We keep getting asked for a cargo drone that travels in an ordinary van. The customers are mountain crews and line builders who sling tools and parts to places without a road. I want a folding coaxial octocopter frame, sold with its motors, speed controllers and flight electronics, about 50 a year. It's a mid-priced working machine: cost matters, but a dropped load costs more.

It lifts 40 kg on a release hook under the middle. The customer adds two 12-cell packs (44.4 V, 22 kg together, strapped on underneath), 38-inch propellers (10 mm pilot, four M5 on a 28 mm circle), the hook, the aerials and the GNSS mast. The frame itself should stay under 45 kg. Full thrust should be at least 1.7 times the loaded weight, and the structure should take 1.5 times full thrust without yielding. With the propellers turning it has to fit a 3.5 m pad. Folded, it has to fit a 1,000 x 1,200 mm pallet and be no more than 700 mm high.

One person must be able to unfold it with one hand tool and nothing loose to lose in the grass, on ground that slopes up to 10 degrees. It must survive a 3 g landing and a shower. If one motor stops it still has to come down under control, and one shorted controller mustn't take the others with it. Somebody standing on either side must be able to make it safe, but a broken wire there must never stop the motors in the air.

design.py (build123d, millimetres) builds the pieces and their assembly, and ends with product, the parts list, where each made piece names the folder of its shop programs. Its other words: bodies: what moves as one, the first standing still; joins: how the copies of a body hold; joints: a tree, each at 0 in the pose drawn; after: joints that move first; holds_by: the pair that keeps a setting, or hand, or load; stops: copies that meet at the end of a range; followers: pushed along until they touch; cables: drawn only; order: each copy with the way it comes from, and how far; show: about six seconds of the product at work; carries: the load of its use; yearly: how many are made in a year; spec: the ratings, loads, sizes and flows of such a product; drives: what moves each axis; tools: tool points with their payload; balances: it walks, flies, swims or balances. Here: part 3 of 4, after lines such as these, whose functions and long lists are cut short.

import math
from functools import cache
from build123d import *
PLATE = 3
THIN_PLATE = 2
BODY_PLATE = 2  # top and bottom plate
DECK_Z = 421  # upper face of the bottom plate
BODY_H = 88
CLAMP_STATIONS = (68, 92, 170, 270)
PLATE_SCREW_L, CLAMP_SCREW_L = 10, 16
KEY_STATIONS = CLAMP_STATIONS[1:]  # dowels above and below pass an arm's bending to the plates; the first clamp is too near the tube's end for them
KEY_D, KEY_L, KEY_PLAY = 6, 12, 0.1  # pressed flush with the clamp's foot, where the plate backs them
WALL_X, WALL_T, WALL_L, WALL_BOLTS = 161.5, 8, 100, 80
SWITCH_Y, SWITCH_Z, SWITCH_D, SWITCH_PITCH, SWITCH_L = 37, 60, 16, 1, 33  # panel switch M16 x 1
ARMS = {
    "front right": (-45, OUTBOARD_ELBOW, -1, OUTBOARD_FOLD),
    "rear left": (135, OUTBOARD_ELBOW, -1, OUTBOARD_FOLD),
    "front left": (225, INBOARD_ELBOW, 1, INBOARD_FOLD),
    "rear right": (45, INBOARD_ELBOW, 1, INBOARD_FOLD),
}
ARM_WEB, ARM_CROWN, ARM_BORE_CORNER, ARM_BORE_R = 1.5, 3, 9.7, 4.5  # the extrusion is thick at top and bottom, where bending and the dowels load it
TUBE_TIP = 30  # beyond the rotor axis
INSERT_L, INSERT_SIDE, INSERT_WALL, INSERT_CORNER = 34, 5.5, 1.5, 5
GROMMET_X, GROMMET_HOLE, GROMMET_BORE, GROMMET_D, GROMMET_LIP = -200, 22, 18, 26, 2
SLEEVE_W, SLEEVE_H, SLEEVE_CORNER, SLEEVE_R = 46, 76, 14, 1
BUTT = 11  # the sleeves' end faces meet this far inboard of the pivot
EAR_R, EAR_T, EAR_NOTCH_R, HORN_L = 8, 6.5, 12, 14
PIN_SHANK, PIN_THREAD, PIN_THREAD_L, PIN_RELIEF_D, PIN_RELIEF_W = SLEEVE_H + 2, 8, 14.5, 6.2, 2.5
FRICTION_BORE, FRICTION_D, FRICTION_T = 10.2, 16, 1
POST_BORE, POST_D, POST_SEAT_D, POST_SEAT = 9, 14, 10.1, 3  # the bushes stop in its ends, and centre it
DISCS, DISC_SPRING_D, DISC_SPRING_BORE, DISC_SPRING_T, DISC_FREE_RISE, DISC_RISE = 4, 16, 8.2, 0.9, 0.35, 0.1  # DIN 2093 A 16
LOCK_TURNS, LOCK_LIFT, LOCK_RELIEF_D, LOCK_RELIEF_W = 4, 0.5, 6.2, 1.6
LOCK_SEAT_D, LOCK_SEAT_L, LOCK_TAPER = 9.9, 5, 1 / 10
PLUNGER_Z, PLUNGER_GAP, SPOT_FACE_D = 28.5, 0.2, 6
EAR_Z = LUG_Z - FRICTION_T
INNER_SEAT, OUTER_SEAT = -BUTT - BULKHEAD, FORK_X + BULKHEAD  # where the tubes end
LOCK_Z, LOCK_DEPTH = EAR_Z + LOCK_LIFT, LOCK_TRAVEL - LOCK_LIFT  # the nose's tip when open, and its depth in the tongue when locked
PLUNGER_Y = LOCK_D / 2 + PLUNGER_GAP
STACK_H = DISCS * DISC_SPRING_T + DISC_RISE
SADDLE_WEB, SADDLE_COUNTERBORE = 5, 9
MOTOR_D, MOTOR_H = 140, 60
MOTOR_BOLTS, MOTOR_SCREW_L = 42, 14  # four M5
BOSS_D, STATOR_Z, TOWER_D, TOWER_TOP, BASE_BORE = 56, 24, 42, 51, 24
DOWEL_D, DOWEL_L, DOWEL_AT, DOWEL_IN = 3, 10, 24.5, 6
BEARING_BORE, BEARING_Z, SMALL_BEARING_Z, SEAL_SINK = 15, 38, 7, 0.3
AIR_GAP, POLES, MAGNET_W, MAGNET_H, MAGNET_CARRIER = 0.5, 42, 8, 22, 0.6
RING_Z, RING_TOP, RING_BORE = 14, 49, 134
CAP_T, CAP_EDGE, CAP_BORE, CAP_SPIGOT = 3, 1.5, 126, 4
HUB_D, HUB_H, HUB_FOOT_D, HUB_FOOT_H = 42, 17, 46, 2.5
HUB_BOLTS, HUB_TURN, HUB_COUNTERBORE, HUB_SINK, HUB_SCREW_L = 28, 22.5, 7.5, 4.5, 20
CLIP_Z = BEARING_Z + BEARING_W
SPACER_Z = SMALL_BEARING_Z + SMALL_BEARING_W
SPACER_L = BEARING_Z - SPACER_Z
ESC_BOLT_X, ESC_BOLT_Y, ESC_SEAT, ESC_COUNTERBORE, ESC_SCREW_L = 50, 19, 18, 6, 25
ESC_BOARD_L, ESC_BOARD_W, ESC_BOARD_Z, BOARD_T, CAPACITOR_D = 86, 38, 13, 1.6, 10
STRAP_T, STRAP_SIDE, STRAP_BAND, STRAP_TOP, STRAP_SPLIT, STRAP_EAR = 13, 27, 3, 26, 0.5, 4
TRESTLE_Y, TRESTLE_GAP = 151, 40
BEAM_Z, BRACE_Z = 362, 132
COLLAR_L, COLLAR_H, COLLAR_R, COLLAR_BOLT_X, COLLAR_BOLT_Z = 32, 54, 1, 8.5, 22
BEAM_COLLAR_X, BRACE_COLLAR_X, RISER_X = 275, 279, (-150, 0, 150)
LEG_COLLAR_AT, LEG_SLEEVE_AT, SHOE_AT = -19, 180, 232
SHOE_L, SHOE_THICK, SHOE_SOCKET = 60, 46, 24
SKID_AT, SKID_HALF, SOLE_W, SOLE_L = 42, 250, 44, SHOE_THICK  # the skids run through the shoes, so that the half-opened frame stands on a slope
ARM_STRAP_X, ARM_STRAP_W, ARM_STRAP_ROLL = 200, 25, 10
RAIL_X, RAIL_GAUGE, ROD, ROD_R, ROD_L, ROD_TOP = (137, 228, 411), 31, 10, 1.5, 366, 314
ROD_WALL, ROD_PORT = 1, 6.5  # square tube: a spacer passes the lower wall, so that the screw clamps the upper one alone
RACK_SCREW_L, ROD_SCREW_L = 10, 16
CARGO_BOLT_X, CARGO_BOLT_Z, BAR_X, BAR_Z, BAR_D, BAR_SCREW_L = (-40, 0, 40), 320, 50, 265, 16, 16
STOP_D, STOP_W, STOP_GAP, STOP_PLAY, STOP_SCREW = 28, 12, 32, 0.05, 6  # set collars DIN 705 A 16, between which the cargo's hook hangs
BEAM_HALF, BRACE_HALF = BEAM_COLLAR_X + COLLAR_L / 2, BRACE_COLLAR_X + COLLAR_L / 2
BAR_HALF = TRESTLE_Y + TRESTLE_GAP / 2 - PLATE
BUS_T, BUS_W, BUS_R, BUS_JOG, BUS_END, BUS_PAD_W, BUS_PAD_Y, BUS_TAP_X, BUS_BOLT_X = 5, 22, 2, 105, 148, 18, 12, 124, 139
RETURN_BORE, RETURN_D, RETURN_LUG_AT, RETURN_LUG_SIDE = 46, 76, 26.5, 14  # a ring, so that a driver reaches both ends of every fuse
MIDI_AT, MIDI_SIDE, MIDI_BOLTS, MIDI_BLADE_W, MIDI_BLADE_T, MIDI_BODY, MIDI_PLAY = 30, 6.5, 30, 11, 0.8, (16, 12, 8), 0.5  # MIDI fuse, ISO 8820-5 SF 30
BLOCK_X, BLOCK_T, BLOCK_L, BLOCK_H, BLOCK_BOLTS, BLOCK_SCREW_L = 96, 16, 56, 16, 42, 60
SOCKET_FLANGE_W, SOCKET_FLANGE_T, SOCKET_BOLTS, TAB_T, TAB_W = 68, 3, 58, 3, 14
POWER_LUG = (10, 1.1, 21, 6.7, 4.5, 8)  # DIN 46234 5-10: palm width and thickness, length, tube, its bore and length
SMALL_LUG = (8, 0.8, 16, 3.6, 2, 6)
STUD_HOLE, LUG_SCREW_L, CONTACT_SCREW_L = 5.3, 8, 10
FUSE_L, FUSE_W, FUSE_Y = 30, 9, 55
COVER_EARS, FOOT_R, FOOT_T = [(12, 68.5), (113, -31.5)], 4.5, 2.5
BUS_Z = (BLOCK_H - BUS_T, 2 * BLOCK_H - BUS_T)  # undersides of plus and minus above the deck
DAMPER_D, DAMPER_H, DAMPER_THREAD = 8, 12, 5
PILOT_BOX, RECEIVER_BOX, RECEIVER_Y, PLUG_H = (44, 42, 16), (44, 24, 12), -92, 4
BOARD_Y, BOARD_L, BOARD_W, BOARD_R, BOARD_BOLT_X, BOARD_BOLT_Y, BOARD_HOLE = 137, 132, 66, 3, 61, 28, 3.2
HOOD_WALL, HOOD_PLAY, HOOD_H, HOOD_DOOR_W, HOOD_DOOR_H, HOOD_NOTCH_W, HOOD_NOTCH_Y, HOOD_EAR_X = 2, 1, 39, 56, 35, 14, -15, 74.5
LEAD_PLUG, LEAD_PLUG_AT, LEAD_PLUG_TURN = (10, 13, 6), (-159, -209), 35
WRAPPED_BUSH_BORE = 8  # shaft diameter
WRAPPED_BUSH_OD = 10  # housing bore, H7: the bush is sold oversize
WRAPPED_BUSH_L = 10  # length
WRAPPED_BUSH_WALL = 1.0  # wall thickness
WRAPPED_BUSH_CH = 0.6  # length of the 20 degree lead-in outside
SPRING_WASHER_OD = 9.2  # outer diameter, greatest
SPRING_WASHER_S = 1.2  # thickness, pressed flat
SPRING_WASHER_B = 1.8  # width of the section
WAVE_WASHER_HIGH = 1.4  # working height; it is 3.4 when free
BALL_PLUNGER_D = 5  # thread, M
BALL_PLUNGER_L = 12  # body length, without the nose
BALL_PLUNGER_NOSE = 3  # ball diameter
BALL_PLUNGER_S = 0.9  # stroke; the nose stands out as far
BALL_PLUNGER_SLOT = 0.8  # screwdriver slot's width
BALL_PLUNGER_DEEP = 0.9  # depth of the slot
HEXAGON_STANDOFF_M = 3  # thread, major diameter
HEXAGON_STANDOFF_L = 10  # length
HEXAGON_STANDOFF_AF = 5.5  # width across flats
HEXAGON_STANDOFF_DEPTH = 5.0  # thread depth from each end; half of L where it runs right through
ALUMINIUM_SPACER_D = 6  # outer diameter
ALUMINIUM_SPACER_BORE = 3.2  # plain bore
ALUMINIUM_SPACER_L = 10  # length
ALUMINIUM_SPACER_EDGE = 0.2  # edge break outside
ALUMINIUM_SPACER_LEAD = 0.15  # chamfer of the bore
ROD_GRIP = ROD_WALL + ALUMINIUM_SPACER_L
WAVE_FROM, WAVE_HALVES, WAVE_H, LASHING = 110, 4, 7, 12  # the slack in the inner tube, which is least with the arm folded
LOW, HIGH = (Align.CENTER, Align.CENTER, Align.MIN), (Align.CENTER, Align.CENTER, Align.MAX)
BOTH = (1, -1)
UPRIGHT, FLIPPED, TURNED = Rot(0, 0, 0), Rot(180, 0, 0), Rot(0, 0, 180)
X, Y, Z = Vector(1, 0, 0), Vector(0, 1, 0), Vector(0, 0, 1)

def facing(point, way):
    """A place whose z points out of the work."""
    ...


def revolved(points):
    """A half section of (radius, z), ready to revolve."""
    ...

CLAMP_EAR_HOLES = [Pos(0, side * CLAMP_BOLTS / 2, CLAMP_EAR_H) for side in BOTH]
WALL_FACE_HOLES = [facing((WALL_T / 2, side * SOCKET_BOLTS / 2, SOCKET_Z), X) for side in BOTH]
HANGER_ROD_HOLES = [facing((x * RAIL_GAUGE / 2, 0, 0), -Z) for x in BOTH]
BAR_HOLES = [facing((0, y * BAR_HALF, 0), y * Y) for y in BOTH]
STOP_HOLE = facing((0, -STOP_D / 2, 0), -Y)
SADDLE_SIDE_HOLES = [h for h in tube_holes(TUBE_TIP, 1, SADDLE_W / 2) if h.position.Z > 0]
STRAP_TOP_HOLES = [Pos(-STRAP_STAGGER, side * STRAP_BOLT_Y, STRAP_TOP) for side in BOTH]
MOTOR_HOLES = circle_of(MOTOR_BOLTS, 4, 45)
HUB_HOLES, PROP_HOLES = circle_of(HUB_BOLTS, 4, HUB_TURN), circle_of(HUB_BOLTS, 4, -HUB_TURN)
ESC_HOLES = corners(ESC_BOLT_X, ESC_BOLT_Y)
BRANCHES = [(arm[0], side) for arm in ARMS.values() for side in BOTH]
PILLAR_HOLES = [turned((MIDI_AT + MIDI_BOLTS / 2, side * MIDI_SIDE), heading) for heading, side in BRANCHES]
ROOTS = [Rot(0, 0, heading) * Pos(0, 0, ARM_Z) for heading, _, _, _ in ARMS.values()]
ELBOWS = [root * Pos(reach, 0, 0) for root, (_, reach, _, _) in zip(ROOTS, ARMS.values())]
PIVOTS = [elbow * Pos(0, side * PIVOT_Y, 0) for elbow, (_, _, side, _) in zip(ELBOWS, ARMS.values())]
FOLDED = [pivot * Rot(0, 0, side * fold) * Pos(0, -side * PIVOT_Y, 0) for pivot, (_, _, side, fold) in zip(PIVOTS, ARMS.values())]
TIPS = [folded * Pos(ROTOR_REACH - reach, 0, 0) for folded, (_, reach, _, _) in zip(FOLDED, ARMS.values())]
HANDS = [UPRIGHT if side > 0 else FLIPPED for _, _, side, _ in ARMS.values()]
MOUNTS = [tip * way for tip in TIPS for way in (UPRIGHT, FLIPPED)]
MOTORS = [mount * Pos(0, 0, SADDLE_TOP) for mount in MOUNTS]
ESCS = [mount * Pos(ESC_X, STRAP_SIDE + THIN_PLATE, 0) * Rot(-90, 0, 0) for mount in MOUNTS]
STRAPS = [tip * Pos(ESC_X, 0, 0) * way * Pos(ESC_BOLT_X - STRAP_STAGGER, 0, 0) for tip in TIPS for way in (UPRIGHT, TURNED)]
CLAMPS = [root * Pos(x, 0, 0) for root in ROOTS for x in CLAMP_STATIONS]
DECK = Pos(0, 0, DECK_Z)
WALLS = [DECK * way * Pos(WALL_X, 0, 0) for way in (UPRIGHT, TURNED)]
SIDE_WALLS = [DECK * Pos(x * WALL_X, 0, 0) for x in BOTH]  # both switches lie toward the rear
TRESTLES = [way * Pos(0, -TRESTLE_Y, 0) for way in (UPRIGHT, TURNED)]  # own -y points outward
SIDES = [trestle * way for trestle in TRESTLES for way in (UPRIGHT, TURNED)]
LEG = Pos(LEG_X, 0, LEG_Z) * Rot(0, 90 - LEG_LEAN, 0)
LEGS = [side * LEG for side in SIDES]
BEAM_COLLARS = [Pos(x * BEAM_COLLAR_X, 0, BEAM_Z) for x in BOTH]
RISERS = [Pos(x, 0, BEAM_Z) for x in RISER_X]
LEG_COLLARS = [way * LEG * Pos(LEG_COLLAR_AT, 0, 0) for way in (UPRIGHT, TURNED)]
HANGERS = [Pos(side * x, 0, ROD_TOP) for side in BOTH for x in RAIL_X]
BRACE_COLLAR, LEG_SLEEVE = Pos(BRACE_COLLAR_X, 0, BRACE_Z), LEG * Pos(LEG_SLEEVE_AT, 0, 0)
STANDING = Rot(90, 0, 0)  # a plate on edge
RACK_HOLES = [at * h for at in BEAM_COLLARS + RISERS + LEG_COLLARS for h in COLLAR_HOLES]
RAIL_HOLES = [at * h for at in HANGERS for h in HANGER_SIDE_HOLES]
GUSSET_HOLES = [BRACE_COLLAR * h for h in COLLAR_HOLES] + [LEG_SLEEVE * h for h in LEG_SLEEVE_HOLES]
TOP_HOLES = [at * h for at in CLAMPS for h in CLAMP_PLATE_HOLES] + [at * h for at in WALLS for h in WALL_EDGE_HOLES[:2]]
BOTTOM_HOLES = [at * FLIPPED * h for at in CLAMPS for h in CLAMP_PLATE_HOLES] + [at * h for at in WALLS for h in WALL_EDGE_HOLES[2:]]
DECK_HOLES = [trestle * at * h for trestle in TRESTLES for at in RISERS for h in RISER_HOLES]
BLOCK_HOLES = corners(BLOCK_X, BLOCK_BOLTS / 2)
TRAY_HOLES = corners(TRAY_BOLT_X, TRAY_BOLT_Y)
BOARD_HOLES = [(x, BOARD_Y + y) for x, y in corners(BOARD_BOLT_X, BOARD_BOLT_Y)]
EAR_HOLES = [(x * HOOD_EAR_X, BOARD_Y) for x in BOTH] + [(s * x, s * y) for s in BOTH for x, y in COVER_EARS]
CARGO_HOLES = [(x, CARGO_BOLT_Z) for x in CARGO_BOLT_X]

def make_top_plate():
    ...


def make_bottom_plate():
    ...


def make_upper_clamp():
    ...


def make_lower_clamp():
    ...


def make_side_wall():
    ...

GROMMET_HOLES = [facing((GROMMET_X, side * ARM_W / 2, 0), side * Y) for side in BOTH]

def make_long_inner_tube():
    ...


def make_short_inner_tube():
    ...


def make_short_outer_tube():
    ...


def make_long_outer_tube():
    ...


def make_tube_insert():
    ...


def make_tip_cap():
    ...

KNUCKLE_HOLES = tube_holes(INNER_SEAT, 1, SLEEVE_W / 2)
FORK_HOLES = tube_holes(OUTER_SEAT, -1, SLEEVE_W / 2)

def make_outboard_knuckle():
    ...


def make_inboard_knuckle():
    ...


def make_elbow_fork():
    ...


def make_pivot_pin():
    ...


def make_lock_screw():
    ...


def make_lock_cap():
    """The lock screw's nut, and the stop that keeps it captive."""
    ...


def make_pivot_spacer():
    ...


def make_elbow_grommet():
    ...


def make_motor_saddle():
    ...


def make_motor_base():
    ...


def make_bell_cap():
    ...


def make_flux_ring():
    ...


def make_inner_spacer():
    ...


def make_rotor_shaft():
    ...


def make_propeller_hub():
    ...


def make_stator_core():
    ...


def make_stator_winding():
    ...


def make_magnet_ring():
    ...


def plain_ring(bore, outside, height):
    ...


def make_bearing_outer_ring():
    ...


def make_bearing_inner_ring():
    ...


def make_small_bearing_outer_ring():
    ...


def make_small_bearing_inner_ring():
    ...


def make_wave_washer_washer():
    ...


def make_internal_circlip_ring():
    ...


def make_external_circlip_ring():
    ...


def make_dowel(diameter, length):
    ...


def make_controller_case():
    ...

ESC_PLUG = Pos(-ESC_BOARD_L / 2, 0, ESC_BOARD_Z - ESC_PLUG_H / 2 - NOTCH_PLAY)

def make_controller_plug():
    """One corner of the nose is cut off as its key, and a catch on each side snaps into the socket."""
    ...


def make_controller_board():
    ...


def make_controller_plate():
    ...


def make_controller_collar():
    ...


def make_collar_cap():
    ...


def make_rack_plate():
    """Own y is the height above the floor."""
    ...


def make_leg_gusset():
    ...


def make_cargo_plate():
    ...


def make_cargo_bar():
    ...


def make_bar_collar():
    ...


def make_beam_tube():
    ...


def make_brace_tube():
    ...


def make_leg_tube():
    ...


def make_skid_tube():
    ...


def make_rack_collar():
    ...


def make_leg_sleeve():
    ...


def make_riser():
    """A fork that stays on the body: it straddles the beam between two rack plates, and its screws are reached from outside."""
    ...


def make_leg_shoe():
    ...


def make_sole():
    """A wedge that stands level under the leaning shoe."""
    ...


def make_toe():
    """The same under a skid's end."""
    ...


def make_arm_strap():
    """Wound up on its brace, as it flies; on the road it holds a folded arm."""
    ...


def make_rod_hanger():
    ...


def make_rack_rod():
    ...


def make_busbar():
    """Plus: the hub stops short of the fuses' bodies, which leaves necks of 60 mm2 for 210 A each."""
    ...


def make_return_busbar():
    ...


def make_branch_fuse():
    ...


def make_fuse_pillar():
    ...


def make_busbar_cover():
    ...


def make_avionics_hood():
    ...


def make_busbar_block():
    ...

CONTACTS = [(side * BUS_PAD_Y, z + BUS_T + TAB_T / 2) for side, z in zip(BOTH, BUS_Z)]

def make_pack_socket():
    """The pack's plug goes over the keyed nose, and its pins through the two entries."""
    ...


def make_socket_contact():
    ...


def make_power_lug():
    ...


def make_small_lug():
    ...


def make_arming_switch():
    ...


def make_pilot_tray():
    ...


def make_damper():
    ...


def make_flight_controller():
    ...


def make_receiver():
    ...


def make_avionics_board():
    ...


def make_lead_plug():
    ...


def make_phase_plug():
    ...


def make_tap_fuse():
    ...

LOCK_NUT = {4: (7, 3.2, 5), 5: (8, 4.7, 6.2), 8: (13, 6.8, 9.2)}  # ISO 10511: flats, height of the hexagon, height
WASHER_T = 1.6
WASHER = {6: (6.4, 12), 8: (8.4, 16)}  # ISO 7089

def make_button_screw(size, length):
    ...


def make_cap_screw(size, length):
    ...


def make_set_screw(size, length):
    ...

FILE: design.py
@cache
def make_ball_plunger_body():
    r = BALL_PLUNGER_NOSE / 2
    lip = 0.12 * r
    mouth = math.sqrt(r * r - max(0, r - BALL_PLUNGER_S - lip) ** 2) + 0.02
    with BuildPart() as body:
        with Locations((0, 0, -BALL_PLUNGER_L / 2)):
            Cylinder(BALL_PLUNGER_D / 2, BALL_PLUNGER_L)
        chamfer(body.edges().filter_by(GeomType.CIRCLE), 0.08 * BALL_PLUNGER_D)
        with Locations((0, 0, -lip / 2)):
            Cylinder(mouth, lip, mode=Mode.SUBTRACT)  # rolled in, keeps the ball
        with Locations((0, 0, -lip - 0.3 * BALL_PLUNGER_L)):
            Cylinder(r + 0.05, 0.6 * BALL_PLUNGER_L, mode=Mode.SUBTRACT)  # room for the spring
        with Locations((0, 0, BALL_PLUNGER_DEEP / 2 - BALL_PLUNGER_L)):
            Box(2 * BALL_PLUNGER_D, BALL_PLUNGER_SLOT, BALL_PLUNGER_DEEP, mode=Mode.SUBTRACT)
    return body.part


@cache
def make_ball_plunger_ball():
    with BuildPart() as ball:
        with Locations((0, 0, BALL_PLUNGER_S - BALL_PLUNGER_NOSE / 2)):
            Sphere(BALL_PLUNGER_NOSE / 2)
    return ball.part


@cache
def make_lock_nut(size):
    flats, hexagon, high = LOCK_NUT[size]
    with BuildPart() as nut:
        with BuildSketch():
            RegularPolygon(flats / 2, 6, major_radius=False)
        extrude(amount=hexagon)
        with Locations((0, 0, hexagon)):
            Cone(0.47 * flats, 0.4 * flats, high - hexagon, align=LOW)
        Cylinder(size / 2, high, align=LOW, mode=Mode.SUBTRACT)
    return nut.part


@cache
def make_washer(size):
    return plain_ring(*WASHER[size], WASHER_T)


@cache
def make_friction_washer():
    return plain_ring(FRICTION_BORE, FRICTION_D, FRICTION_T)


@cache
def make_disc_springs():
    """Nested, and pressed by the nut."""
    inside, outside = DISC_SPRING_BORE / 2, DISC_SPRING_D / 2
    with BuildPart() as stack:
        revolve(revolved([(inside, DISC_RISE), (outside - 1, 0), (outside, 0), (outside, STACK_H - DISC_RISE), (inside + 1, STACK_H), (inside, STACK_H)]), Axis.Z)
    return stack.part


@cache
def make_spring_washer_washer():
    with BuildPart() as washer:
        Cylinder(SPRING_WASHER_OD / 2, SPRING_WASHER_S, align=(Align.CENTER, Align.CENTER, Align.MIN))
        Cylinder(SPRING_WASHER_OD / 2 - SPRING_WASHER_B, 3 * SPRING_WASHER_S, mode=Mode.SUBTRACT)
        with Locations(Location((SPRING_WASHER_OD / 2, 0, SPRING_WASHER_S / 2), (30, 0, 0))):  # the slanting split
            Box(SPRING_WASHER_OD / 2, 0.12 * SPRING_WASHER_B + 0.1, 4 * SPRING_WASHER_S, mode=Mode.SUBTRACT)
    return washer.part


def make_hexagon_standoff_standoff():
    up = (Align.CENTER, Align.CENTER, Align.MIN)
    with BuildPart() as standoff:
        Cylinder(0.59 * HEXAGON_STANDOFF_AF, HEXAGON_STANDOFF_L, align=up)
        chamfer(standoff.edges().filter_by(GeomType.CIRCLE), 0.08 * HEXAGON_STANDOFF_AF)  # turned ends, which cut the hexagon's corners
        with BuildSketch():
            RegularPolygon(HEXAGON_STANDOFF_AF / 2, 6, major_radius=False, rotation=30)
        extrude(amount=HEXAGON_STANDOFF_L, mode=Mode.INTERSECT)
        with Locations((0, 0, 0), (0, 0, HEXAGON_STANDOFF_L - HEXAGON_STANDOFF_DEPTH)):
            Cylinder(HEXAGON_STANDOFF_M / 2, HEXAGON_STANDOFF_DEPTH, align=up, mode=Mode.SUBTRACT)  # threads, at their major diameter
    return standoff.part


@cache
def make_aluminium_spacer_sleeve():
    with BuildPart() as sleeve:
        Cylinder(ALUMINIUM_SPACER_D / 2, ALUMINIUM_SPACER_L, align=LOW)
        chamfer(sleeve.edges().filter_by(GeomType.CIRCLE), ALUMINIUM_SPACER_EDGE)
        Cylinder(ALUMINIUM_SPACER_BORE / 2, ALUMINIUM_SPACER_L, align=LOW, mode=Mode.SUBTRACT)
        chamfer(sleeve.edges().filter_by(GeomType.CIRCLE).sort_by(SortBy.RADIUS)[:2], ALUMINIUM_SPACER_LEAD)
    return sleeve.part


@cache
def make_wrapped_bush_bush():
    lead = WRAPPED_BUSH_CH * math.tan(math.radians(20))
    with BuildPart() as bush:
        Cylinder(WRAPPED_BUSH_OD / 2, WRAPPED_BUSH_L, align=(Align.CENTER, Align.CENTER, Align.MIN))
        chamfer(bush.edges().filter_by(GeomType.CIRCLE), WRAPPED_BUSH_CH, lead, reference=bush.faces().filter_by(GeomType.CYLINDER)[0])
        Cylinder(WRAPPED_BUSH_BORE / 2, 3 * WRAPPED_BUSH_L, mode=Mode.SUBTRACT)
        chamfer(bush.edges().filter_by(GeomType.CIRCLE).filter_by(lambda e: abs(e.radius - WRAPPED_BUSH_BORE / 2) < 0.01), 0.2 * WRAPPED_BUSH_WALL)
        with Locations((0, -WRAPPED_BUSH_OD / 2, 0)):
            Box(0.1 + 0.008 * WRAPPED_BUSH_OD, WRAPPED_BUSH_OD, 3 * WRAPPED_BUSH_L, mode=Mode.SUBTRACT)  # the joint
    return bush.part


@cache
def make_grommet():
    with BuildPart() as grommet:
        with Locations((0, 0, GROMMET_LIP / 2), (0, 0, -ARM_WEB - GROMMET_LIP / 2)):
            Cylinder(GROMMET_D / 2, GROMMET_LIP)
        chamfer(grommet.edges().filter_by(GeomType.CIRCLE), 0.3 * GROMMET_LIP)
        Cylinder(GROMMET_HOLE / 2, ARM_WEB, align=HIGH)
        Cylinder(GROMMET_BORE / 2, GROMMET_D, mode=Mode.SUBTRACT)
    return grommet.part


# ---- Where every copy stands

def up(distance):
    return Pos(0, 0, distance)


def each(frames, places, lift=0):
    return [frame * place * up(lift) for frame in frames for place in places]


def spots(points, z=0):
    return [Pos(x, y, z) for x, y in points]


def point(frame, *xyz):
    return tuple((frame * Pos(*xyz)).position)


def way(frame, *xyz):
    return tuple((Vector(point(frame, *xyz)) - frame.position).normalized())


FACES = [Pos(0, -TRESTLE_GAP / 2, 0) * STANDING, Pos(0, TRESTLE_GAP / 2 + PLATE, 0) * STANDING]  # outer and inner plate of a trestle
CARGO_PLATES = [trestle * Pos(0, PLATE - TRESTLE_GAP / 2, 0) * STANDING for trestle in TRESTLES]
BARS = [Pos(x * BAR_X, 0, BAR_Z) for x in BOTH]
STOPS = each(BARS, [Pos(0, y * (STOP_GAP + STOP_W) / 2, 0) * STANDING for y in BOTH])
MIDIS = [DECK * Rot(0, 0, heading) * Pos(MIDI_AT, side * MIDI_SIDE, BLOCK_H) for heading, side in BRANCHES]
LUGS = each(MIDIS, [Pos(MIDI_BOLTS / 2, 0, MIDI_BLADE_T)]) + [DECK * Rot(0, 0, heading) * Pos(RETURN_LUG_AT, side * RETURN_LUG_SIDE, 2 * BLOCK_H) for heading, side in BRANCHES]
TAPS = [DECK * Pos(s * BUS_TAP_X, s * pole * BUS_PAD_Y, z + BUS_T) * Rot(0, 0, 90) for pole, z in zip(BOTH, BUS_Z) for s in BOTH]
HOOD = DECK * Pos(0, BOARD_Y, 0)
TRAY = HOOD * up(HOOD_H + DAMPER_H)
BOARD = HOOD * up(HEXAGON_STANDOFF_L)
PLUNGERS = [folded * facing((0, -side * PLUNGER_Y, z * PLUNGER_Z), side * Y) for folded, (_, _, side, _) in zip(FOLDED, ARMS.values()) for z in BOTH]
BALL_IN = BALL_PLUNGER_S - PLUNGER_Y + (LOCK_SEAT_D + LOCK_TAPER * (PLUNGER_Z - LOCK_Z - LOCK_DEPTH)) / 2  # pressed by the open lock screw's nose
RECEIVER = DECK * Pos(0, RECEIVER_Y, 0)
PLUG = DECK * Pos(*LEAD_PLUG_AT, 0) * Rot(0, 0, LEAD_PLUG_TURN)

SWITCHES = [wall * facing((x * WALL_T / 2, SWITCH_Y, SWITCH_Z), x * X) for wall, x in zip(SIDE_WALLS, BOTH)]
PHASES = {"red": ((6, 45, 9), (1, 0.12, -0.02)), "black": ((6, 40, 0), (1, 0.04, 0)), "yellow": ((6, 45, -9), (1, 0.08, 0.02))}  # middle and way of each plug, beside the saddle
SPLAYED = {"red": ((4, 61, 13), (1, 0.62, 0.08)), "black": ((4, 58, 3), (1, 0.52, 0.08)), "yellow": ((4, 55, -7), (1, 0.44, 0.08))}  # the front left lower motor's
LIES = [SPLAYED if m == 5 else PHASES for m in range(8)]
LOOPS = [(0, (60, 26, 13), (0.2, -1, 0.3)), (-1, (64, 10, 9), (0, -1, 0.3)), (-2, (65, 15, 0), (0, -1, 0.2))]  # each phase lead's window in the base, and a point and way of its loop
SPLAYED_LOOPS = [(-2, (77, 63, -5), (0.4, -1, -0.4)), (-1, (78, 43, 5), (0.3, -1, 0)), (0, (71, 43, 3), (0.3, -1, 0.2))]
FUSES = [DECK * Pos(x * BUS_TAP_X, FUSE_Y, 0) * Rot(0, 0, 90) for x in BOTH]
MIDI_SEATS = each(MIDIS, [Pos(-MIDI_BOLTS / 2, 0, MIDI_BLADE_T)])
LUG_SEATS, TAP_SEATS = each(LUGS, [up(POWER_LUG[1])]), each(TAPS, [up(SMALL_LUG[1])])
CONTACT_SEATS = each(WALLS, [Pos(BUS_BOLT_X - WALL_X, y, z + TAB_T / 2) for y, z in CONTACTS])
RING_TURN = Rot(0, 0, 90)

PLACES = {
    "Top plate": [up(DECK_Z + BODY_H)],
    "Bottom plate": [up(DECK_Z - BODY_PLATE)],
    "Upper clamp": CLAMPS,
    "Lower clamp": each(CLAMPS, [FLIPPED]),
    "Side wall": SIDE_WALLS,
    "Top screw": each(TOP_HOLES, [up(BODY_PLATE)]),
    "Bottom screw": each(BOTTOM_HOLES, [up(BODY_PLATE)]),
    "Riser screw": each(DECK_HOLES, [up(BODY_PLATE)]),
    "Clamp screw": each(CLAMPS, CLAMP_EAR_HOLES),
    "Arm dowel": [root * Pos(x, 0, 0) * way * up(BODY_H / 2 - KEY_L) for way in (UPRIGHT, FLIPPED) for root in ROOTS for x in KEY_STATIONS],
    "Long inner tube": ELBOWS[:2],
    "Short inner tube": ELBOWS[2:],
    "Short outer tube": TIPS[:2],
    "Long outer tube": TIPS[2:],
    "Tube insert": each(ELBOWS, [Pos(INNER_SEAT, 0, 0)]) + each(FOLDED, [Pos(OUTER_SEAT, 0, 0) * TURNED]) + each(TIPS, [Pos(TUBE_TIP, 0, 0)]),
    "Outboard knuckle": each(ELBOWS[:2], HANDS[:1]),
    "Inboard knuckle": each(ELBOWS[2:], HANDS[2:3]),
    "Elbow fork": [folded * hand for folded, hand in zip(FOLDED, HANDS)],
    "Knuckle screw": each(ELBOWS, KNUCKLE_HOLES),
    "Fork screw": each(FOLDED, FORK_HOLES),
    "Elbow grommet": each(ELBOWS, [Pos(INNER_SEAT, 0, 0) * Location(Plane.YZ)]) + each(FOLDED, [Pos(-BUTT, 0, 0) * Location(Plane.YZ)]),
    "Elbow bush": each(PIVOTS, [UPRIGHT, FLIPPED], EAR_Z - EAR_T - POST_SEAT),
    "Friction washer": each(PIVOTS, [UPRIGHT, FLIPPED], EAR_Z),
    "Pivot spacer": PIVOTS,
    "Pivot pin": each(PIVOTS, [UPRIGHT], SLEEVE_H / 2),
    "Pivot washer": each(PIVOTS, [FLIPPED], SLEEVE_H / 2),
    "Disc springs": each(PIVOTS, [FLIPPED], SLEEVE_H / 2 + WASHER_T),
    "Pivot nut": each(PIVOTS, [FLIPPED], SLEEVE_H / 2 + WASHER_T + STACK_H),
    "Lock screw": each(FOLDED, [UPRIGHT, FLIPPED], LOCK_Z),
    "Lock cap": each(FOLDED, [UPRIGHT, FLIPPED], SLEEVE_H / 2),
    "Lock plunger": PLUNGERS,
    "Plunger ball": each(PLUNGERS, [up(-BALL_IN)]),
    "Grommet": each(TIPS, GROMMET_HOLES),
    "Tip cap": each(TIPS, [Pos(TUBE_TIP, 0, 0) * Location(Plane.YZ)]),
    "Motor saddle": MOUNTS,
    "Saddle screw": each(MOUNTS, SADDLE_SIDE_HOLES),
    "Motor screw": each(MOTORS, [facing((x, y, -SADDLE_WEB), -Z) for x, y in MOTOR_HOLES]),
    "Motor base": MOTORS,
    "Stator dowel": each(MOTORS, [Pos(DOWEL_AT, 0, STATOR_Z - DOWEL_IN)]),
    "Stator core": each(MOTORS, [up(STATOR_Z)]),
    "Stator winding": each(MOTORS, [up(STATOR_Z)]),
    "Bearing outer ring": each(MOTORS, [up(BEARING_Z)]),
    "Bearing inner ring": each(MOTORS, [up(BEARING_Z)]),
    "Small bearing outer ring": each(MOTORS, [up(SMALL_BEARING_Z)]),
    "Small bearing inner ring": each(MOTORS, [up(SMALL_BEARING_Z)]),
    "Wave washer": each(MOTORS, [up(SMALL_BEARING_Z - WAVE_WASHER_HIGH)]),
    "Inner spacer": each(MOTORS, [up(SPACER_Z + SPACER_L / 2)]),
    "Circlip": each(MOTORS, [up(CLIP_Z)]),
    "Rotor shaft": MOTORS,
    "Bell cap": MOTORS,
    "Flux ring": MOTORS,
    "Magnet ring": each(MOTORS, [up(RING_TOP - CAP_SPIGOT - MAGNET_H)]),
    "Propeller hub": each(MOTORS, [up(MOTOR_H)]),
    "Hub screw": each(MOTORS, spots(HUB_HOLES, MOTOR_H + HUB_H - HUB_SINK)),
    "Shaft circlip": each(MOTORS, [up(SMALL_BEARING_Z) * FLIPPED]),
    "Controller collar": STRAPS,
    "Collar cap": STRAPS,
    "Collar screw": each(STRAPS, STRAP_TOP_HOLES, STRAP_SPLIT + STRAP_EAR),
    "Controller plate": each(ESCS, [up(-THIN_PLATE)]),
    "Controller case": ESCS,
    "Controller board": ESCS,
    "Controller plug": each(ESCS, [ESC_PLUG]),
    "Controller screw": each(ESCS, spots(ESC_HOLES, ESC_SEAT)),
    **{f"Phase plug {colour}": [mount * facing(*lie[colour]) for mount, lie in zip(MOUNTS, LIES)] for colour in PHASES},
    "Rack plate": each(TRESTLES, FACES),
    "Beam tube": each(TRESTLES, [up(BEAM_Z)]),
    "Brace tube": each(TRESTLES, [up(BRACE_Z)]),
    "Leg tube": LEGS,
    "Skid tube": [side * Pos(0, TRESTLE_Y * s, 0) * LEG * Pos(SHOE_AT + SKID_AT, 0, 0) * RING_TURN for side, s in zip(SIDES, BOTH)],
    "Rack collar": each(TRESTLES, BEAM_COLLARS) + each(TRESTLES, LEG_COLLARS) + each(SIDES, [BRACE_COLLAR]),
    "Riser": each(TRESTLES, RISERS),
    "Leg sleeve": each(SIDES, [LEG_SLEEVE]),
    "Leg gusset": each(SIDES, FACES),
    "Leg shoe": [leg * Pos(SHOE_AT, 0, 0) * hand for leg, hand in zip(LEGS, (UPRIGHT, FLIPPED) * 2)],
    "Sole": each(LEGS, [Pos(SHOE_AT + SHOE_L, 0, 0)]),
    "Toe": [leg * Pos(SHOE_AT + SHOE_L, -s * (SKID_HALF - SOLE_L / 2 - TRESTLE_Y), 0) for leg, s in zip(LEGS, BOTH * 2)],
    "Arm strap": each(TRESTLES, [Pos(x * ARM_STRAP_X, 0, BRACE_Z) for x in BOTH]),
    "Rod hanger": each(TRESTLES, HANGERS),
    "Rack rod": each(HANGERS, [Pos(h.position) for h in HANGER_ROD_HOLES], -ROD),
    "Rack screw": each(TRESTLES, RACK_HOLES, PLATE),
    "Gusset screw": each(SIDES, GUSSET_HOLES, PLATE),
    "Hanger screw": each(TRESTLES, RAIL_HOLES, PLATE),
    "Rod spacer": each(each(TRESTLES, HANGERS), HANGER_ROD_HOLES, ROD_WALL),
    "Rod screw": each(each(TRESTLES, HANGERS), HANGER_ROD_HOLES, ROD_GRIP),
    "Cargo plate": CARGO_PLATES,
    "Cargo screw": each(CARGO_PLATES, spots(CARGO_HOLES, 2 * PLATE)),
    "Cargo nut": each(each(CARGO_PLATES, spots(CARGO_HOLES)), [FLIPPED]),
    "Cargo bar": BARS,
    "Bar washer": each(BARS, BAR_HOLES, PLATE),
    "Bar screw": each(BARS, BAR_HOLES, PLATE + WASHER_T),
    "Bar collar": STOPS,
    "Set screw": each(STOPS, [STOP_HOLE]),
    "Busbar": [DECK * up(BUS_Z[0])],
    "Return busbar": [DECK * up(BUS_Z[1])],
    "Busbar cover": each([DECK], [UPRIGHT, TURNED]),
    "Fuse pillar": each([DECK], spots(PILLAR_HOLES)),
    "Pillar screw": each(each([DECK], spots(PILLAR_HOLES)), [FLIPPED], BODY_PLATE),
    "Branch fuse": MIDIS,
    "Fuse washer": MIDI_SEATS,
    "Fuse screw": each(MIDI_SEATS, [up(SPRING_WASHER_S)]),
    "Busbar block": [DECK * Pos(x * BLOCK_X, 0, k * BLOCK_H) for k in range(3) for x in BOTH],
    "Block screw": each([DECK], spots(BLOCK_HOLES, 3 * BLOCK_H)),
    "Block nut": each(each([DECK], spots(BLOCK_HOLES)), [FLIPPED], BODY_PLATE),
    "Power lug": LUGS,
    "Lug washer": LUG_SEATS,
    "Lug screw": each(LUG_SEATS, [up(SPRING_WASHER_S)]),
    "Tap lug": TAPS,
    "Tap washer": TAP_SEATS,
    "Tap screw": each(TAP_SEATS, [up(SPRING_WASHER_S)]),
    "Tap fuse": FUSES,
    "Pack socket": WALLS,
    "Socket contact": each(WALLS, [Pos(0, y, z) for y, z in CONTACTS]),
    "Contact washer": CONTACT_SEATS,
    "Contact screw": each(CONTACT_SEATS, [up(SPRING_WASHER_S)]),
    "Socket screw": each(WALLS, WALL_FACE_HOLES, SOCKET_FLANGE_T),
    "Arming switch": SWITCHES,
    "Avionics hood": [HOOD],
    "Damper": each([HOOD], spots(TRAY_HOLES, HOOD_H)),
    "Damper screw": each(each([HOOD], spots(TRAY_HOLES, HOOD_H - HOOD_WALL)), [FLIPPED]),
    "Standoff": each([DECK], spots(BOARD_HOLES + EAR_HOLES)),
    "Deck screw": each(each([DECK], spots(BOARD_HOLES + EAR_HOLES)), [FLIPPED], BODY_PLATE),
    "Cover screw": each([DECK], spots(EAR_HOLES, HEXAGON_STANDOFF_L + FOOT_T)),
    "Pilot tray": [TRAY],
    "Flight controller": [TRAY * up(THIN_PLATE)],
    "Avionics board": [BOARD],
    "Avionics screw": each([TRAY], spots(TRAY_HOLES, THIN_PLATE)) + each([DECK], spots(BOARD_HOLES, HEXAGON_STANDOFF_L + BOARD_T)),
    "Receiver": [RECEIVER],
    "Payload plug": [PLUG],
}

if __name__ == "__main__":
    assembly = Compound(children=[
        *[at * make_top_plate() for at in PLACES["Top plate"]],  # Top plate
        *[at * make_bottom_plate() for at in PLACES["Bottom plate"]],  # Bottom plate
        *[at * make_upper_clamp() for at in PLACES["Upper clamp"]],  # Upper clamp
        *[at * make_lower_clamp() for at in PLACES["Lower clamp"]],  # Lower clamp
        *[at * make_side_wall() for at in PLACES["Side wall"]],  # Side wall
        *[at * make_cap_screw(4, PLATE_SCREW_L) for at in PLACES["Top screw"]],  # Top screw
        *[at * make_cap_screw(4, PLATE_SCREW_L) for at in PLACES["Bottom screw"]],  # Bottom screw
        *[at * make_cap_screw(4, PLATE_SCREW_L) for at in PLACES["Riser screw"]],  # Riser screw
        *[at * make_cap_screw(4, CLAMP_SCREW_L) for at in PLACES["Clamp screw"]],  # Clamp screw
        *[at * make_dowel(KEY_D, KEY_L) for at in PLACES["Arm dowel"]],  # Arm dowel
        *[at * make_long_inner_tube() for at in PLACES["Long inner tube"]],  # Long inner tube
        *[at * make_short_inner_tube() for at in PLACES["Short inner tube"]],  # Short inner tube
        *[at * make_short_outer_tube() for at in PLACES["Short outer tube"]],  # Short outer tube
        *[at * make_long_outer_tube() for at in PLACES["Long outer tube"]],  # Long outer tube
        *[at * make_tube_insert() for at in PLACES["Tube insert"]],  # Tube insert
        *[at * make_outboard_knuckle() for at in PLACES["Outboard knuckle"]],  # Outboard knuckle
        *[at * make_inboard_knuckle() for at in PLACES["Inboard knuckle"]],  # Inboard knuckle
        *[at * make_elbow_fork() for at in PLACES["Elbow fork"]],  # Elbow fork
        *[at * make_button_screw(4, 10) for at in PLACES["Knuckle screw"]],  # Knuckle screw
        *[at * make_button_screw(4, 10) for at in PLACES["Fork screw"]],  # Fork screw
        *[at * make_elbow_grommet() for at in PLACES["Elbow grommet"]],  # Elbow grommet
        *[at * make_wrapped_bush_bush() for at in PLACES["Elbow bush"]],  # Elbow bush
        *[at * make_friction_washer() for at in PLACES["Friction washer"]],  # Friction washer
        *[at * make_pivot_spacer() for at in PLACES["Pivot spacer"]],  # Pivot spacer
        *[at * make_pivot_pin() for at in PLACES["Pivot pin"]],  # Pivot pin
        *[at * make_washer(PIN_THREAD) for at in PLACES["Pivot washer"]],  # Pivot washer
        *[at * make_disc_springs() for at in PLACES["Disc springs"]],  # Disc springs
        *[at * make_lock_nut(PIN_THREAD) for at in PLACES["Pivot nut"]],  # Pivot nut
        *[at * make_lock_screw() for at in PLACES["Lock screw"]],  # Lock screw
        *[at * make_lock_cap() for at in PLACES["Lock cap"]],  # Lock cap
        *[at * make_ball_plunger_body() for at in PLACES["Lock plunger"]],  # Lock plunger
        *[at * make_ball_plunger_ball() for at in PLACES["Plunger ball"]],  # Plunger ball
        *[at * make_grommet() for at in PLACES["Grommet"]],  # Grommet
        *[at * make_tip_cap() for at in PLACES["Tip cap"]],  # Tip cap
        *[at * make_motor_saddle() for at in PLACES["Motor saddle"]],  # Motor saddle
        *[at * make_button_screw(4, 12) for at in PLACES["Saddle screw"]],  # Saddle screw
        *[at * make_cap_screw(5, MOTOR_SCREW_L) for at in PLACES["Motor screw"]],  # Motor screw
        *[at * make_motor_base() for at in PLACES["Motor base"]],  # Motor base
        *[at * make_dowel(DOWEL_D, DOWEL_L) for at in PLACES["Stator dowel"]],  # Stator dowel
        *[at * make_stator_core() for at in PLACES["Stator core"]],  # Stator core
        *[at * make_stator_winding() for at in PLACES["Stator winding"]],  # Stator winding
        *[at * make_bearing_outer_ring() for at in PLACES["Bearing outer ring"]],  # Bearing outer ring
        *[at * make_bearing_inner_ring() for at in PLACES["Bearing inner ring"]],  # Bearing inner ring
        *[at * make_small_bearing_outer_ring() for at in PLACES["Small bearing outer ring"]],  # Small bearing outer ring
        *[at * make_small_bearing_inner_ring() for at in PLACES["Small bearing inner ring"]],  # Small bearing inner ring
        *[at * make_wave_washer_washer() for at in PLACES["Wave washer"]],  # Wave washer
        *[at * make_inner_spacer() for at in PLACES["Inner spacer"]],  # Inner spacer
        *[at * make_internal_circlip_ring() for at in PLACES["Circlip"]],  # Circlip
        *[at * make_rotor_shaft() for at in PLACES["Rotor shaft"]],  # Rotor shaft
        *[at * make_bell_cap() for at in PLACES["Bell cap"]],  # Bell cap
        *[at * make_flux_ring() for at in PLACES["Flux ring"]],  # Flux ring
        *[at * make_magnet_ring() for at in PLACES["Magnet ring"]],  # Magnet ring
        *[at * make_propeller_hub() for at in PLACES["Propeller hub"]],  # Propeller hub
        *[at * make_cap_screw(4, HUB_SCREW_L) for at in PLACES["Hub screw"]],  # Hub screw
        *[at * make_external_circlip_ring() for at in PLACES["Shaft circlip"]],  # Shaft circlip
        *[at * make_controller_collar() for at in PLACES["Controller collar"]],  # Controller collar
        *[at * make_collar_cap() for at in PLACES["Collar cap"]],  # Collar cap
        *[at * make_cap_screw(3, RACK_SCREW_L) for at in PLACES["Collar screw"]],  # Collar screw
        *[at * make_controller_plate() for at in PLACES["Controller plate"]],  # Controller plate
        *[at * make_controller_case() for at in PLACES["Controller case"]],  # Controller case
        *[at * make_controller_board() for at in PLACES["Controller board"]],  # Controller board
        *[at * make_controller_plug() for at in PLACES["Controller plug"]],  # Controller plug
        *[at * make_cap_screw(3, ESC_SCREW_L) for at in PLACES["Controller screw"]],  # Controller screw
        *[at * make_phase_plug() for at in PLACES["Phase plug yellow"]],  # Phase plug yellow
        *[at * make_phase_plug() for at in PLACES["Phase plug black"]],  # Phase plug black
        *[at * make_phase_plug() for at in PLACES["Phase plug red"]],  # Phase plug red
        *[at * make_rack_plate() for at in PLACES["Rack plate"]],  # Rack plate
        *[at * make_beam_tube() for at in PLACES["Beam tube"]],  # Beam tube
        *[at * make_brace_tube() for at in PLACES["Brace tube"]],  # Brace tube
        *[at * make_leg_tube() for at in PLACES["Leg tube"]],  # Leg tube
        *[at * make_skid_tube() for at in PLACES["Skid tube"]],  # Skid tube
        *[at * make_rack_collar() for at in PLACES["Rack collar"]],  # Rack collar
        *[at * make_riser() for at in PLACES["Riser"]],  # Riser
        *[at * make_leg_sleeve() for at in PLACES["Leg sleeve"]],  # Leg sleeve
        *[at * make_leg_gusset() for at in PLACES["Leg gusset"]],  # Leg gusset
        *[at * make_leg_shoe() for at in PLACES["Leg shoe"]],  # Leg shoe
        *[at * make_sole() for at in PLACES["Sole"]],  # Sole
        *[at * make_toe() for at in PLACES["Toe"]],  # Toe
        *[at * make_arm_strap() for at in PLACES["Arm strap"]],  # Arm strap
        *[at * make_rod_hanger() for at in PLACES["Rod hanger"]],  # Rod hanger
        *[at * make_rack_rod() for at in PLACES["Rack rod"]],  # Rack rod
        *[at * make_button_screw(4, RACK_SCREW_L) for at in PLACES["Rack screw"]],  # Rack screw
        *[at * make_button_screw(4, RACK_SCREW_L) for at in PLACES["Gusset screw"]],  # Gusset screw
        *[at * make_button_screw(3, RACK_SCREW_L) for at in PLACES["Hanger screw"]],  # Hanger screw
        *[at * make_aluminium_spacer_sleeve() for at in PLACES["Rod spacer"]],  # Rod spacer
        *[at * make_button_screw(3, ROD_SCREW_L) for at in PLACES["Rod screw"]],  # Rod screw
        *[at * make_cargo_plate() for at in PLACES["Cargo plate"]],  # Cargo plate
        *[at * make_button_screw(5, 14) for at in PLACES["Cargo screw"]],  # Cargo screw
        *[at * make_lock_nut(5) for at in PLACES["Cargo nut"]],  # Cargo nut
        *[at * make_cargo_bar() for at in PLACES["Cargo bar"]],  # Cargo bar
        *[at * make_washer(6) for at in PLACES["Bar washer"]],  # Bar washer
        *[at * make_button_screw(6, BAR_SCREW_L) for at in PLACES["Bar screw"]],  # Bar screw
        *[at * make_bar_collar() for at in PLACES["Bar collar"]],  # Bar collar
        *[at * make_set_screw(STOP_SCREW, STOP_SCREW) for at in PLACES["Set screw"]],  # Set screw
        *[at * make_busbar() for at in PLACES["Busbar"]],  # Busbar
        *[at * make_return_busbar() for at in PLACES["Return busbar"]],  # Return busbar
        *[at * make_busbar_cover() for at in PLACES["Busbar cover"]],  # Busbar cover
        *[at * make_fuse_pillar() for at in PLACES["Fuse pillar"]],  # Fuse pillar
        *[at * make_button_screw(5, LUG_SCREW_L) for at in PLACES["Pillar screw"]],  # Pillar screw
        *[at * make_branch_fuse() for at in PLACES["Branch fuse"]],  # Branch fuse
        *[at * make_spring_washer_washer() for at in PLACES["Fuse washer"]],  # Fuse washer
        *[at * make_button_screw(5, LUG_SCREW_L) for at in PLACES["Fuse screw"]],  # Fuse screw
        *[at * make_busbar_block() for at in PLACES["Busbar block"]],  # Busbar block
        *[at * make_cap_screw(4, BLOCK_SCREW_L) for at in PLACES["Block screw"]],  # Block screw
        *[at * make_lock_nut(4) for at in PLACES["Block nut"]],  # Block nut
        *[at * make_power_lug() for at in PLACES["Power lug"]],  # Power lug
        *[at * make_spring_washer_washer() for at in PLACES["Lug washer"]],  # Lug washer
        *[at * make_button_screw(5, LUG_SCREW_L) for at in PLACES["Lug screw"]],  # Lug screw
        *[at * make_small_lug() for at in PLACES["Tap lug"]],  # Tap lug
        *[at * make_spring_washer_washer() for at in PLACES["Tap washer"]],  # Tap washer
        *[at * make_button_screw(5, LUG_SCREW_L) for at in PLACES["Tap screw"]],  # Tap screw
        *[at * make_tap_fuse() for at in PLACES["Tap fuse"]],  # Tap fuse
        *[at * make_pack_socket() for at in PLACES["Pack socket"]],  # Pack socket
        *[at * make_socket_contact() for at in PLACES["Socket contact"]],  # Socket contact
        *[at * make_spring_washer_washer() for at in PLACES["Contact washer"]],  # Contact washer
        *[at * make_button_screw(5, CONTACT_SCREW_L) for at in PLACES["Contact screw"]],  # Contact screw
        *[at * make_button_screw(3, 10) for at in PLACES["Socket screw"]],  # Socket screw
        *[at * make_arming_switch() for at in PLACES["Arming switch"]],  # Arming switch
        *[at * make_avionics_hood() for at in PLACES["Avionics hood"]],  # Avionics hood
        *[at * make_damper() for at in PLACES["Damper"]],  # Damper
        *[at * make_button_screw(3, 6) for at in PLACES["Damper screw"]],  # Damper screw
        *[at * make_hexagon_standoff_standoff() for at in PLACES["Standoff"]],  # Standoff
        *[at * make_button_screw(3, 6) for at in PLACES["Deck screw"]],  # Deck screw
        *[at * make_button_screw(3, 6) for at in PLACES["Cover screw"]],  # Cover screw
        *[at * make_pilot_tray() for at in PLACES["Pilot tray"]],  # Pilot tray
        *[at * make_flight_controller() for at in PLACES["Flight controller"]],  # Flight controller
        *[at * make_avionics_board() for at in PLACES["Avionics board"]],  # Avionics board
        *[at * make_button_screw(3, 6) for at in PLACES["Avionics screw"]],  # Avionics screw
        *[at * make_receiver() for at in PLACES["Receiver"]],  # Receiver
        *[at * make_lead_plug() for at in PLACES["Payload plug"]],  # Payload plug
    ])


# ---- The product

def copies(name, k=0, shares=1):
    """The copies of a piece, or the k-th of equal shares of them."""
    n = len(PLACES[name]) // shares
    return [f"{name}-{i + 1}" for i in range(k * n, (k + 1) * n)]


def gather(names, k=0, shares=1):
    return [copy for name in names for copy in copies(name, k, shares)]


def place_of(copy):
    name, _, number = copy.rpartition("-")
    return PLACES[name][int(number) - 1]


def put(names, direction, travel):
    return [{"put": names, "from": [round(v, 6) for v in direction], "travel": travel}]


def fit(names, travel=30, axis=Z):
    """Copies that come in along an axis of their own: one step for each direction."""
    ways = {}
    for copy in names:
        ways.setdefault(tuple(round(v, 6) + 0 for v in way(place_of(copy), *axis)), []).append(copy)
    return [step for direction, some in ways.items() for step in put(some, direction, travel)]


def first(copy):
    return [{"put": [copy]}]


def group(name, steps, direction=None, travel=0):
    return [{"group": name, "steps": steps}] + (put([f"@{name}"], direction, travel) if direction else first(f"@{name}"))


def paired(a, b, how):
    """Joins each copy of a to its share of b."""
    return [[a[i * len(a) // len(b)], other, how] for i, other in enumerate(b)]


ARM_NAMES = list(ARMS)
ROTORS = [f"{arm} {level} rotor" for arm in ARMS for level in ("upper", "lower")]
LOCKS = [f"{arm} {level} lock" for arm in ARMS for level in ("upper", "lower")]
DETENTS = [f"{arm} {level} detent" for arm in ARMS for level in ("upper", "lower")]
OPEN = {f"{name} elbow": -side * fold for name, (_, _, side, fold) in ARMS.items()}
LOCKED = -360 * LOCK_TURNS
SPINS = [level * turn for turn in (1, 1, -1, -1) for level in BOTH]
INNER_TUBES, OUTER_TUBES = gather(["Long inner tube", "Short inner tube"]), gather(["Short outer tube", "Long outer tube"])
KNUCKLES = gather(["Outboard knuckle", "Inboard knuckle"])
INNER_INSERTS, ELBOW_INSERTS, TIP_INSERTS = (copies("Tube insert", k, 3) for k in range(3))
KNUCKLE_GROMMETS, FORK_GROMMETS = (copies("Elbow grommet", k, 2) for k in range(2))
UPPER_DOWELS, LOWER_DOWELS = (copies("Arm dowel", k, 2) for k in range(2))
KEYED = [n for n, x in enumerate(CLAMP_STATIONS * len(ARMS)) if x in KEY_STATIONS]
RISER_SIDE_SCREWS = [c for c in copies("Rack screw") if abs(place_of(c).position.X) < max(RISER_X) + COLLAR_L / 2]
CLAMP_FOOT_SCREWS, WALL_FOOT_SCREWS = copies("Bottom screw")[:2 * len(CLAMPS)], copies("Bottom screw")[2 * len(CLAMPS):]
BEAM_COLLAR_COPIES, LEG_COLLAR_COPIES, BRACE_COLLAR_COPIES = (copies("Rack collar", k, 3) for k in range(3))
PHASE_PLUGS = [f"Phase plug {colour}" for colour in PHASES]
TURNING = ["Rotor shaft", "Bell cap", "Flux ring", "Magnet ring", "Propeller hub", "Hub screw", "Shaft circlip", "Bearing inner ring", "Small bearing inner ring", "Inner spacer"]
FOLDING = ["Elbow fork", "Fork screw", "Pivot pin", "Pivot washer", "Disc springs", "Pivot nut", "Grommet", "Tip cap", "Motor saddle", "Saddle screw", "Motor screw", "Motor base", "Stator dowel",
           "Stator core", "Stator winding", "Bearing outer ring", "Small bearing outer ring", "Wave washer", "Circlip", "Controller collar", "Collar cap", "Collar screw", "Controller plate",
           "Controller case", "Controller board", "Controller plug", "Controller screw", "Lock cap", "Lock plunger", *PHASE_PLUGS]


def trestle_steps(t):
    frame, part = TRESTLES[t], lambda name: copies(name, t, 2)
    outward, inward = way(frame, *-Y), way(frame, *Y)
    beam = first(part("Beam tube")[0]) + fit(BEAM_COLLAR_COPIES[2 * t:2 * t + 1], 40, X) + fit(BEAM_COLLAR_COPIES[2 * t + 1:2 * t + 2], 40, -X)
    steps = first(part("Rack plate")[1]) + group(f"beam {t + 1}", beam, outward, 60)
    for k in (2 * t, 2 * t + 1):
        leg = first(copies("Leg tube")[k]) + fit([LEG_COLLAR_COPIES[k]], 40, -X) + fit([copies("Leg sleeve")[k]], 130, X)
        steps += group(f"leg {k + 1}", leg, outward, 60)
    inner = lambda names: [c for c in names if Vector(way(place_of(c), *Z)).dot(Vector(inward)) > 0]
    outer = lambda names: [c for c in names if c not in inner(names)]
    screws = [c for c in gather(["Rack screw", "Hanger screw", "Gusset screw"], t, 2) if c not in RISER_SIDE_SCREWS]
    gussets = sorted(part("Leg gusset"), key=lambda c: abs(place_of(c).position.Y + way(place_of(c), *Z)[1]))
    steps += put(part("Rod hanger"), outward, 60) + put(gussets[:2], inward, 30)
    steps += group(f"brace {t + 1}", first(part("Brace tube")[0]) + fit(part("Arm strap"), 2 * BRACE_HALF, X) + fit(BRACE_COLLAR_COPIES[2 * t:2 * t + 2], 40, X), outward, 60) + fit(inner(screws))
    face = first(part("Rack plate")[0]) + put(part("Cargo plate"), inward, 20) + fit(part("Cargo screw")) + fit(part("Cargo nut"))
    return steps + group(f"rack face {t + 1}", face, outward, 30) + put(gussets[2:], outward, 30) + fit(outer(screws))

def undercarriage_steps():
    steps = group("front trestle", trestle_steps(0)) + put(copies("Rack rod"), -Z, 30) + fit(copies("Rod spacer", 0, 2)) + fit(copies("Rod screw", 0, 2))
    steps += group("rear trestle", trestle_steps(1), tuple(Y), 80) + fit(copies("Rod spacer", 1, 2)) + fit(copies("Rod screw", 1, 2))
    for k, bar in enumerate(copies("Cargo bar")):
        rear, front = copies("Bar collar", k, 2)
        steps += group(f"bar {k + 1}", first(bar) + put([rear], Y, BAR_HALF) + put([front], -Y, BAR_HALF) + fit(copies("Set screw", k, 2), 15), -Z, 40)
    steps += fit(copies("Bar washer")) + fit(copies("Bar screw"))
    for k, legs in enumerate(((0, 3), (1, 2))):
        skid = first(copies("Skid tube")[k]) + fit([copies("Leg shoe")[n] for n in legs], 140, -Y) + fit([copies(name)[n] for name in ("Sole", "Toe") for n in legs], 20, X)
        steps += group(f"skid {k + 1}", skid, way(LEGS[k], *X), 40)
    return steps


def deck_steps():
    steps = first("Bottom plate-1") + put(copies("Riser"), -Z, 20) + fit(copies("Riser screw")) + fit(copies("Payload plug"))
    steps += put(gather(["Side wall", "Standoff", "Fuse pillar"]), Z, 30) + fit(WALL_FOOT_SCREWS + gather(["Deck screw", "Pillar screw"]))
    steps += put(copies("Busbar block", 0, 3), Z, 90) + put(copies("Busbar"), Z, 90) + fit(copies("Branch fuse")) + fit(copies("Fuse washer")) + fit(copies("Fuse screw"))
    steps += put(copies("Busbar block", 1, 3), Z, 90) + put(copies("Return busbar"), Z, 90)
    steps += put(copies("Busbar block", 2, 3) + copies("Tap fuse"), Z, 60) + fit(copies("Block screw"), 70) + fit(copies("Block nut"))
    for k, wall in enumerate(WALLS):
        steps += put(gather(["Pack socket", "Socket contact"], k, 2), way(wall, *X), 50)
    steps += fit(copies("Tap lug")) + fit(gather(["Contact washer", "Tap washer"])) + fit(gather(["Socket screw", "Contact screw", "Tap screw"])) + fit(copies("Arming switch"), 40)
    for k in range(4):
        steps += group(f"inner arm {k + 1}", inner_arm_steps(k), Z, 100)
    return steps + fit(CLAMP_FOOT_SCREWS)


def inner_arm_steps(k):
    """The clamps go on the tube first, and are drawn tight when the deck's screws have found them."""
    part = lambda name: copies(name, k, 4)
    elbow = first(KNUCKLES[k]) + put(part("Pivot spacer"), way(ELBOWS[k], *X), 20) + fit(part("Elbow bush"), 15) + fit(part("Friction washer"), 10) + fit([KNUCKLE_GROMMETS[k]], 30)
    steps = first(INNER_TUBES[k]) + fit([INNER_INSERTS[k]], 40, X) + group(f"knuckle {k + 1}", elbow, way(ELBOWS[k], *X), 50) + fit(part("Knuckle screw"))
    for name, dowels, side in (("Lower clamp", LOWER_DOWELS, -Z), ("Upper clamp", UPPER_DOWELS, Z)):
        keyed = {copies(name)[n]: dowel for n, dowel in zip(KEYED, dowels) if copies(name)[n] in part(name)}
        for clamp, dowel in keyed.items():
            steps += group(f"keyed {clamp.lower()}", first(clamp) + fit([dowel], 15), side, 50)
        steps += fit([c for c in part(name) if c not in keyed], 50)
    return steps + fit(part("Clamp screw"))


def motor_steps(m):
    part, top = lambda name: copies(name, m, 8), way(MOTORS[m], *Z)
    lower, upper = part("Small bearing outer ring") + part("Small bearing inner ring"), part("Bearing outer ring") + part("Bearing inner ring")
    bell = first(part("Flux ring")[0]) + fit(part("Bell cap"), 20) + fit(part("Magnet ring"), 40, -Z) + fit(part("Rotor shaft"), 90, -Z) + fit(part("Propeller hub"), 40) + fit(part("Hub screw"))
    steps = first(part("Motor base")[0]) + fit(part("Wave washer"), 50) + put(lower, top, 50) + fit(part("Inner spacer"), 40) + put(upper, top, 20) + fit(part("Circlip"), 10)
    steps += fit(part("Stator dowel"), 45) + put(part("Stator core") + part("Stator winding"), top, 45) + group(f"bell {m + 1}", bell, top, 50)
    return steps + fit(part("Shaft circlip"), 15) + fit(part("Motor saddle"), 20, -Z) + fit(part("Motor screw"), 60)


def outer_arm_steps(k):
    part = lambda name: copies(name, k, 4)
    steps = first(OUTER_TUBES[k]) + fit([ELBOW_INSERTS[k], TIP_INSERTS[k]], 40, X) + fit(part("Grommet"), 15)
    steps += fit(part("Controller collar"), 70, -Z) + fit(part("Collar cap"), 20) + fit(part("Collar screw"))
    steps += fit(part("Elbow fork"), 45, -X) + fit(part("Fork screw")) + fit([FORK_GROMMETS[k]], 15, -Z) + fit(part("Tip cap"), 15)
    for m in (2 * k, 2 * k + 1):
        unit = lambda name: copies(name, m, 8)
        controller = first(unit("Controller case")[0]) + fit(unit("Controller board"), 30, -Z) + fit(unit("Controller plate"), 10, -Z)
        steps += group(f"controller {m + 1}", controller, way(ESCS[m], *Z), 30) + fit(unit("Controller screw"), 35)
    for m in (2 * k, 2 * k + 1):
        steps += group(f"motor {m + 1}", motor_steps(m), way(MOTORS[m], *Z), 50) + fit(copies("Saddle screw", m, 8))
    for m in (2 * k, 2 * k + 1):
        steps += put(gather(PHASE_PLUGS, m, 8), way(MOUNTS[m], *Y), 60) + fit(copies("Controller plug", m, 8), 25, -X)
    steps += fit(part("Lock screw"), 15) + fit(part("Lock cap"), 15)
    for m in (2 * k, 2 * k + 1):
        steps += put(gather(["Lock plunger", "Plunger ball"], m, 8), way(PLUNGERS[m], *-Z), 20)
    return steps


def order():
    steps = undercarriage_steps() + group("body", deck_steps(), Z, 70) + fit(RISER_SIDE_SCREWS)
    for k in (2, 3, 0, 1):
        steps += group(f"outer arm {k + 1}", outer_arm_steps(k), way(FOLDED[k], *X), 25)
        steps += fit(copies("Pivot pin", k, 4), 95) + fit(copies("Pivot washer", k, 4), 20) + fit(copies("Disc springs", k, 4), 20) + fit(copies("Pivot nut", k, 4), 20)
    # Each controller's leads are made up on the bench, and drawn lugs first from the grommet to the hub
    steps += fit(copies("Power lug"), 70) + fit(copies("Lug washer"), 70) + fit(copies("Lug screw"), 70)
    steps += fit(gather(["Avionics board", "Receiver"]), 80) + fit(copies("Avionics screw", 1, 2))
    hood = first("Avionics hood-1") + fit(copies("Damper")) + fit(copies("Damper screw")) + fit(copies("Pilot tray")) + fit(copies("Avionics screw", 0, 2)) + fit(copies("Flight controller"))
    steps += group("hood", hood, Z, 90) + fit(copies("Busbar cover"), 90) + fit(copies("Cover screw"))
    return steps + fit(copies("Top plate")) + fit(copies("Top screw"))


def node(body, frame, at, heading):
    return [body, point(frame, *at), way(frame, *heading)]


def cable(d, colour, *nodes):
    return {"d": d, "finish": f"{colour} rubber", "through": list(nodes)}


def lashing(k):
    """From the body's middle to where the shock cord grips the leads, with the arm folded."""
    return ARMS[ARM_NAMES[k]][1] + INNER_SEAT - INSERT_L - LASHING
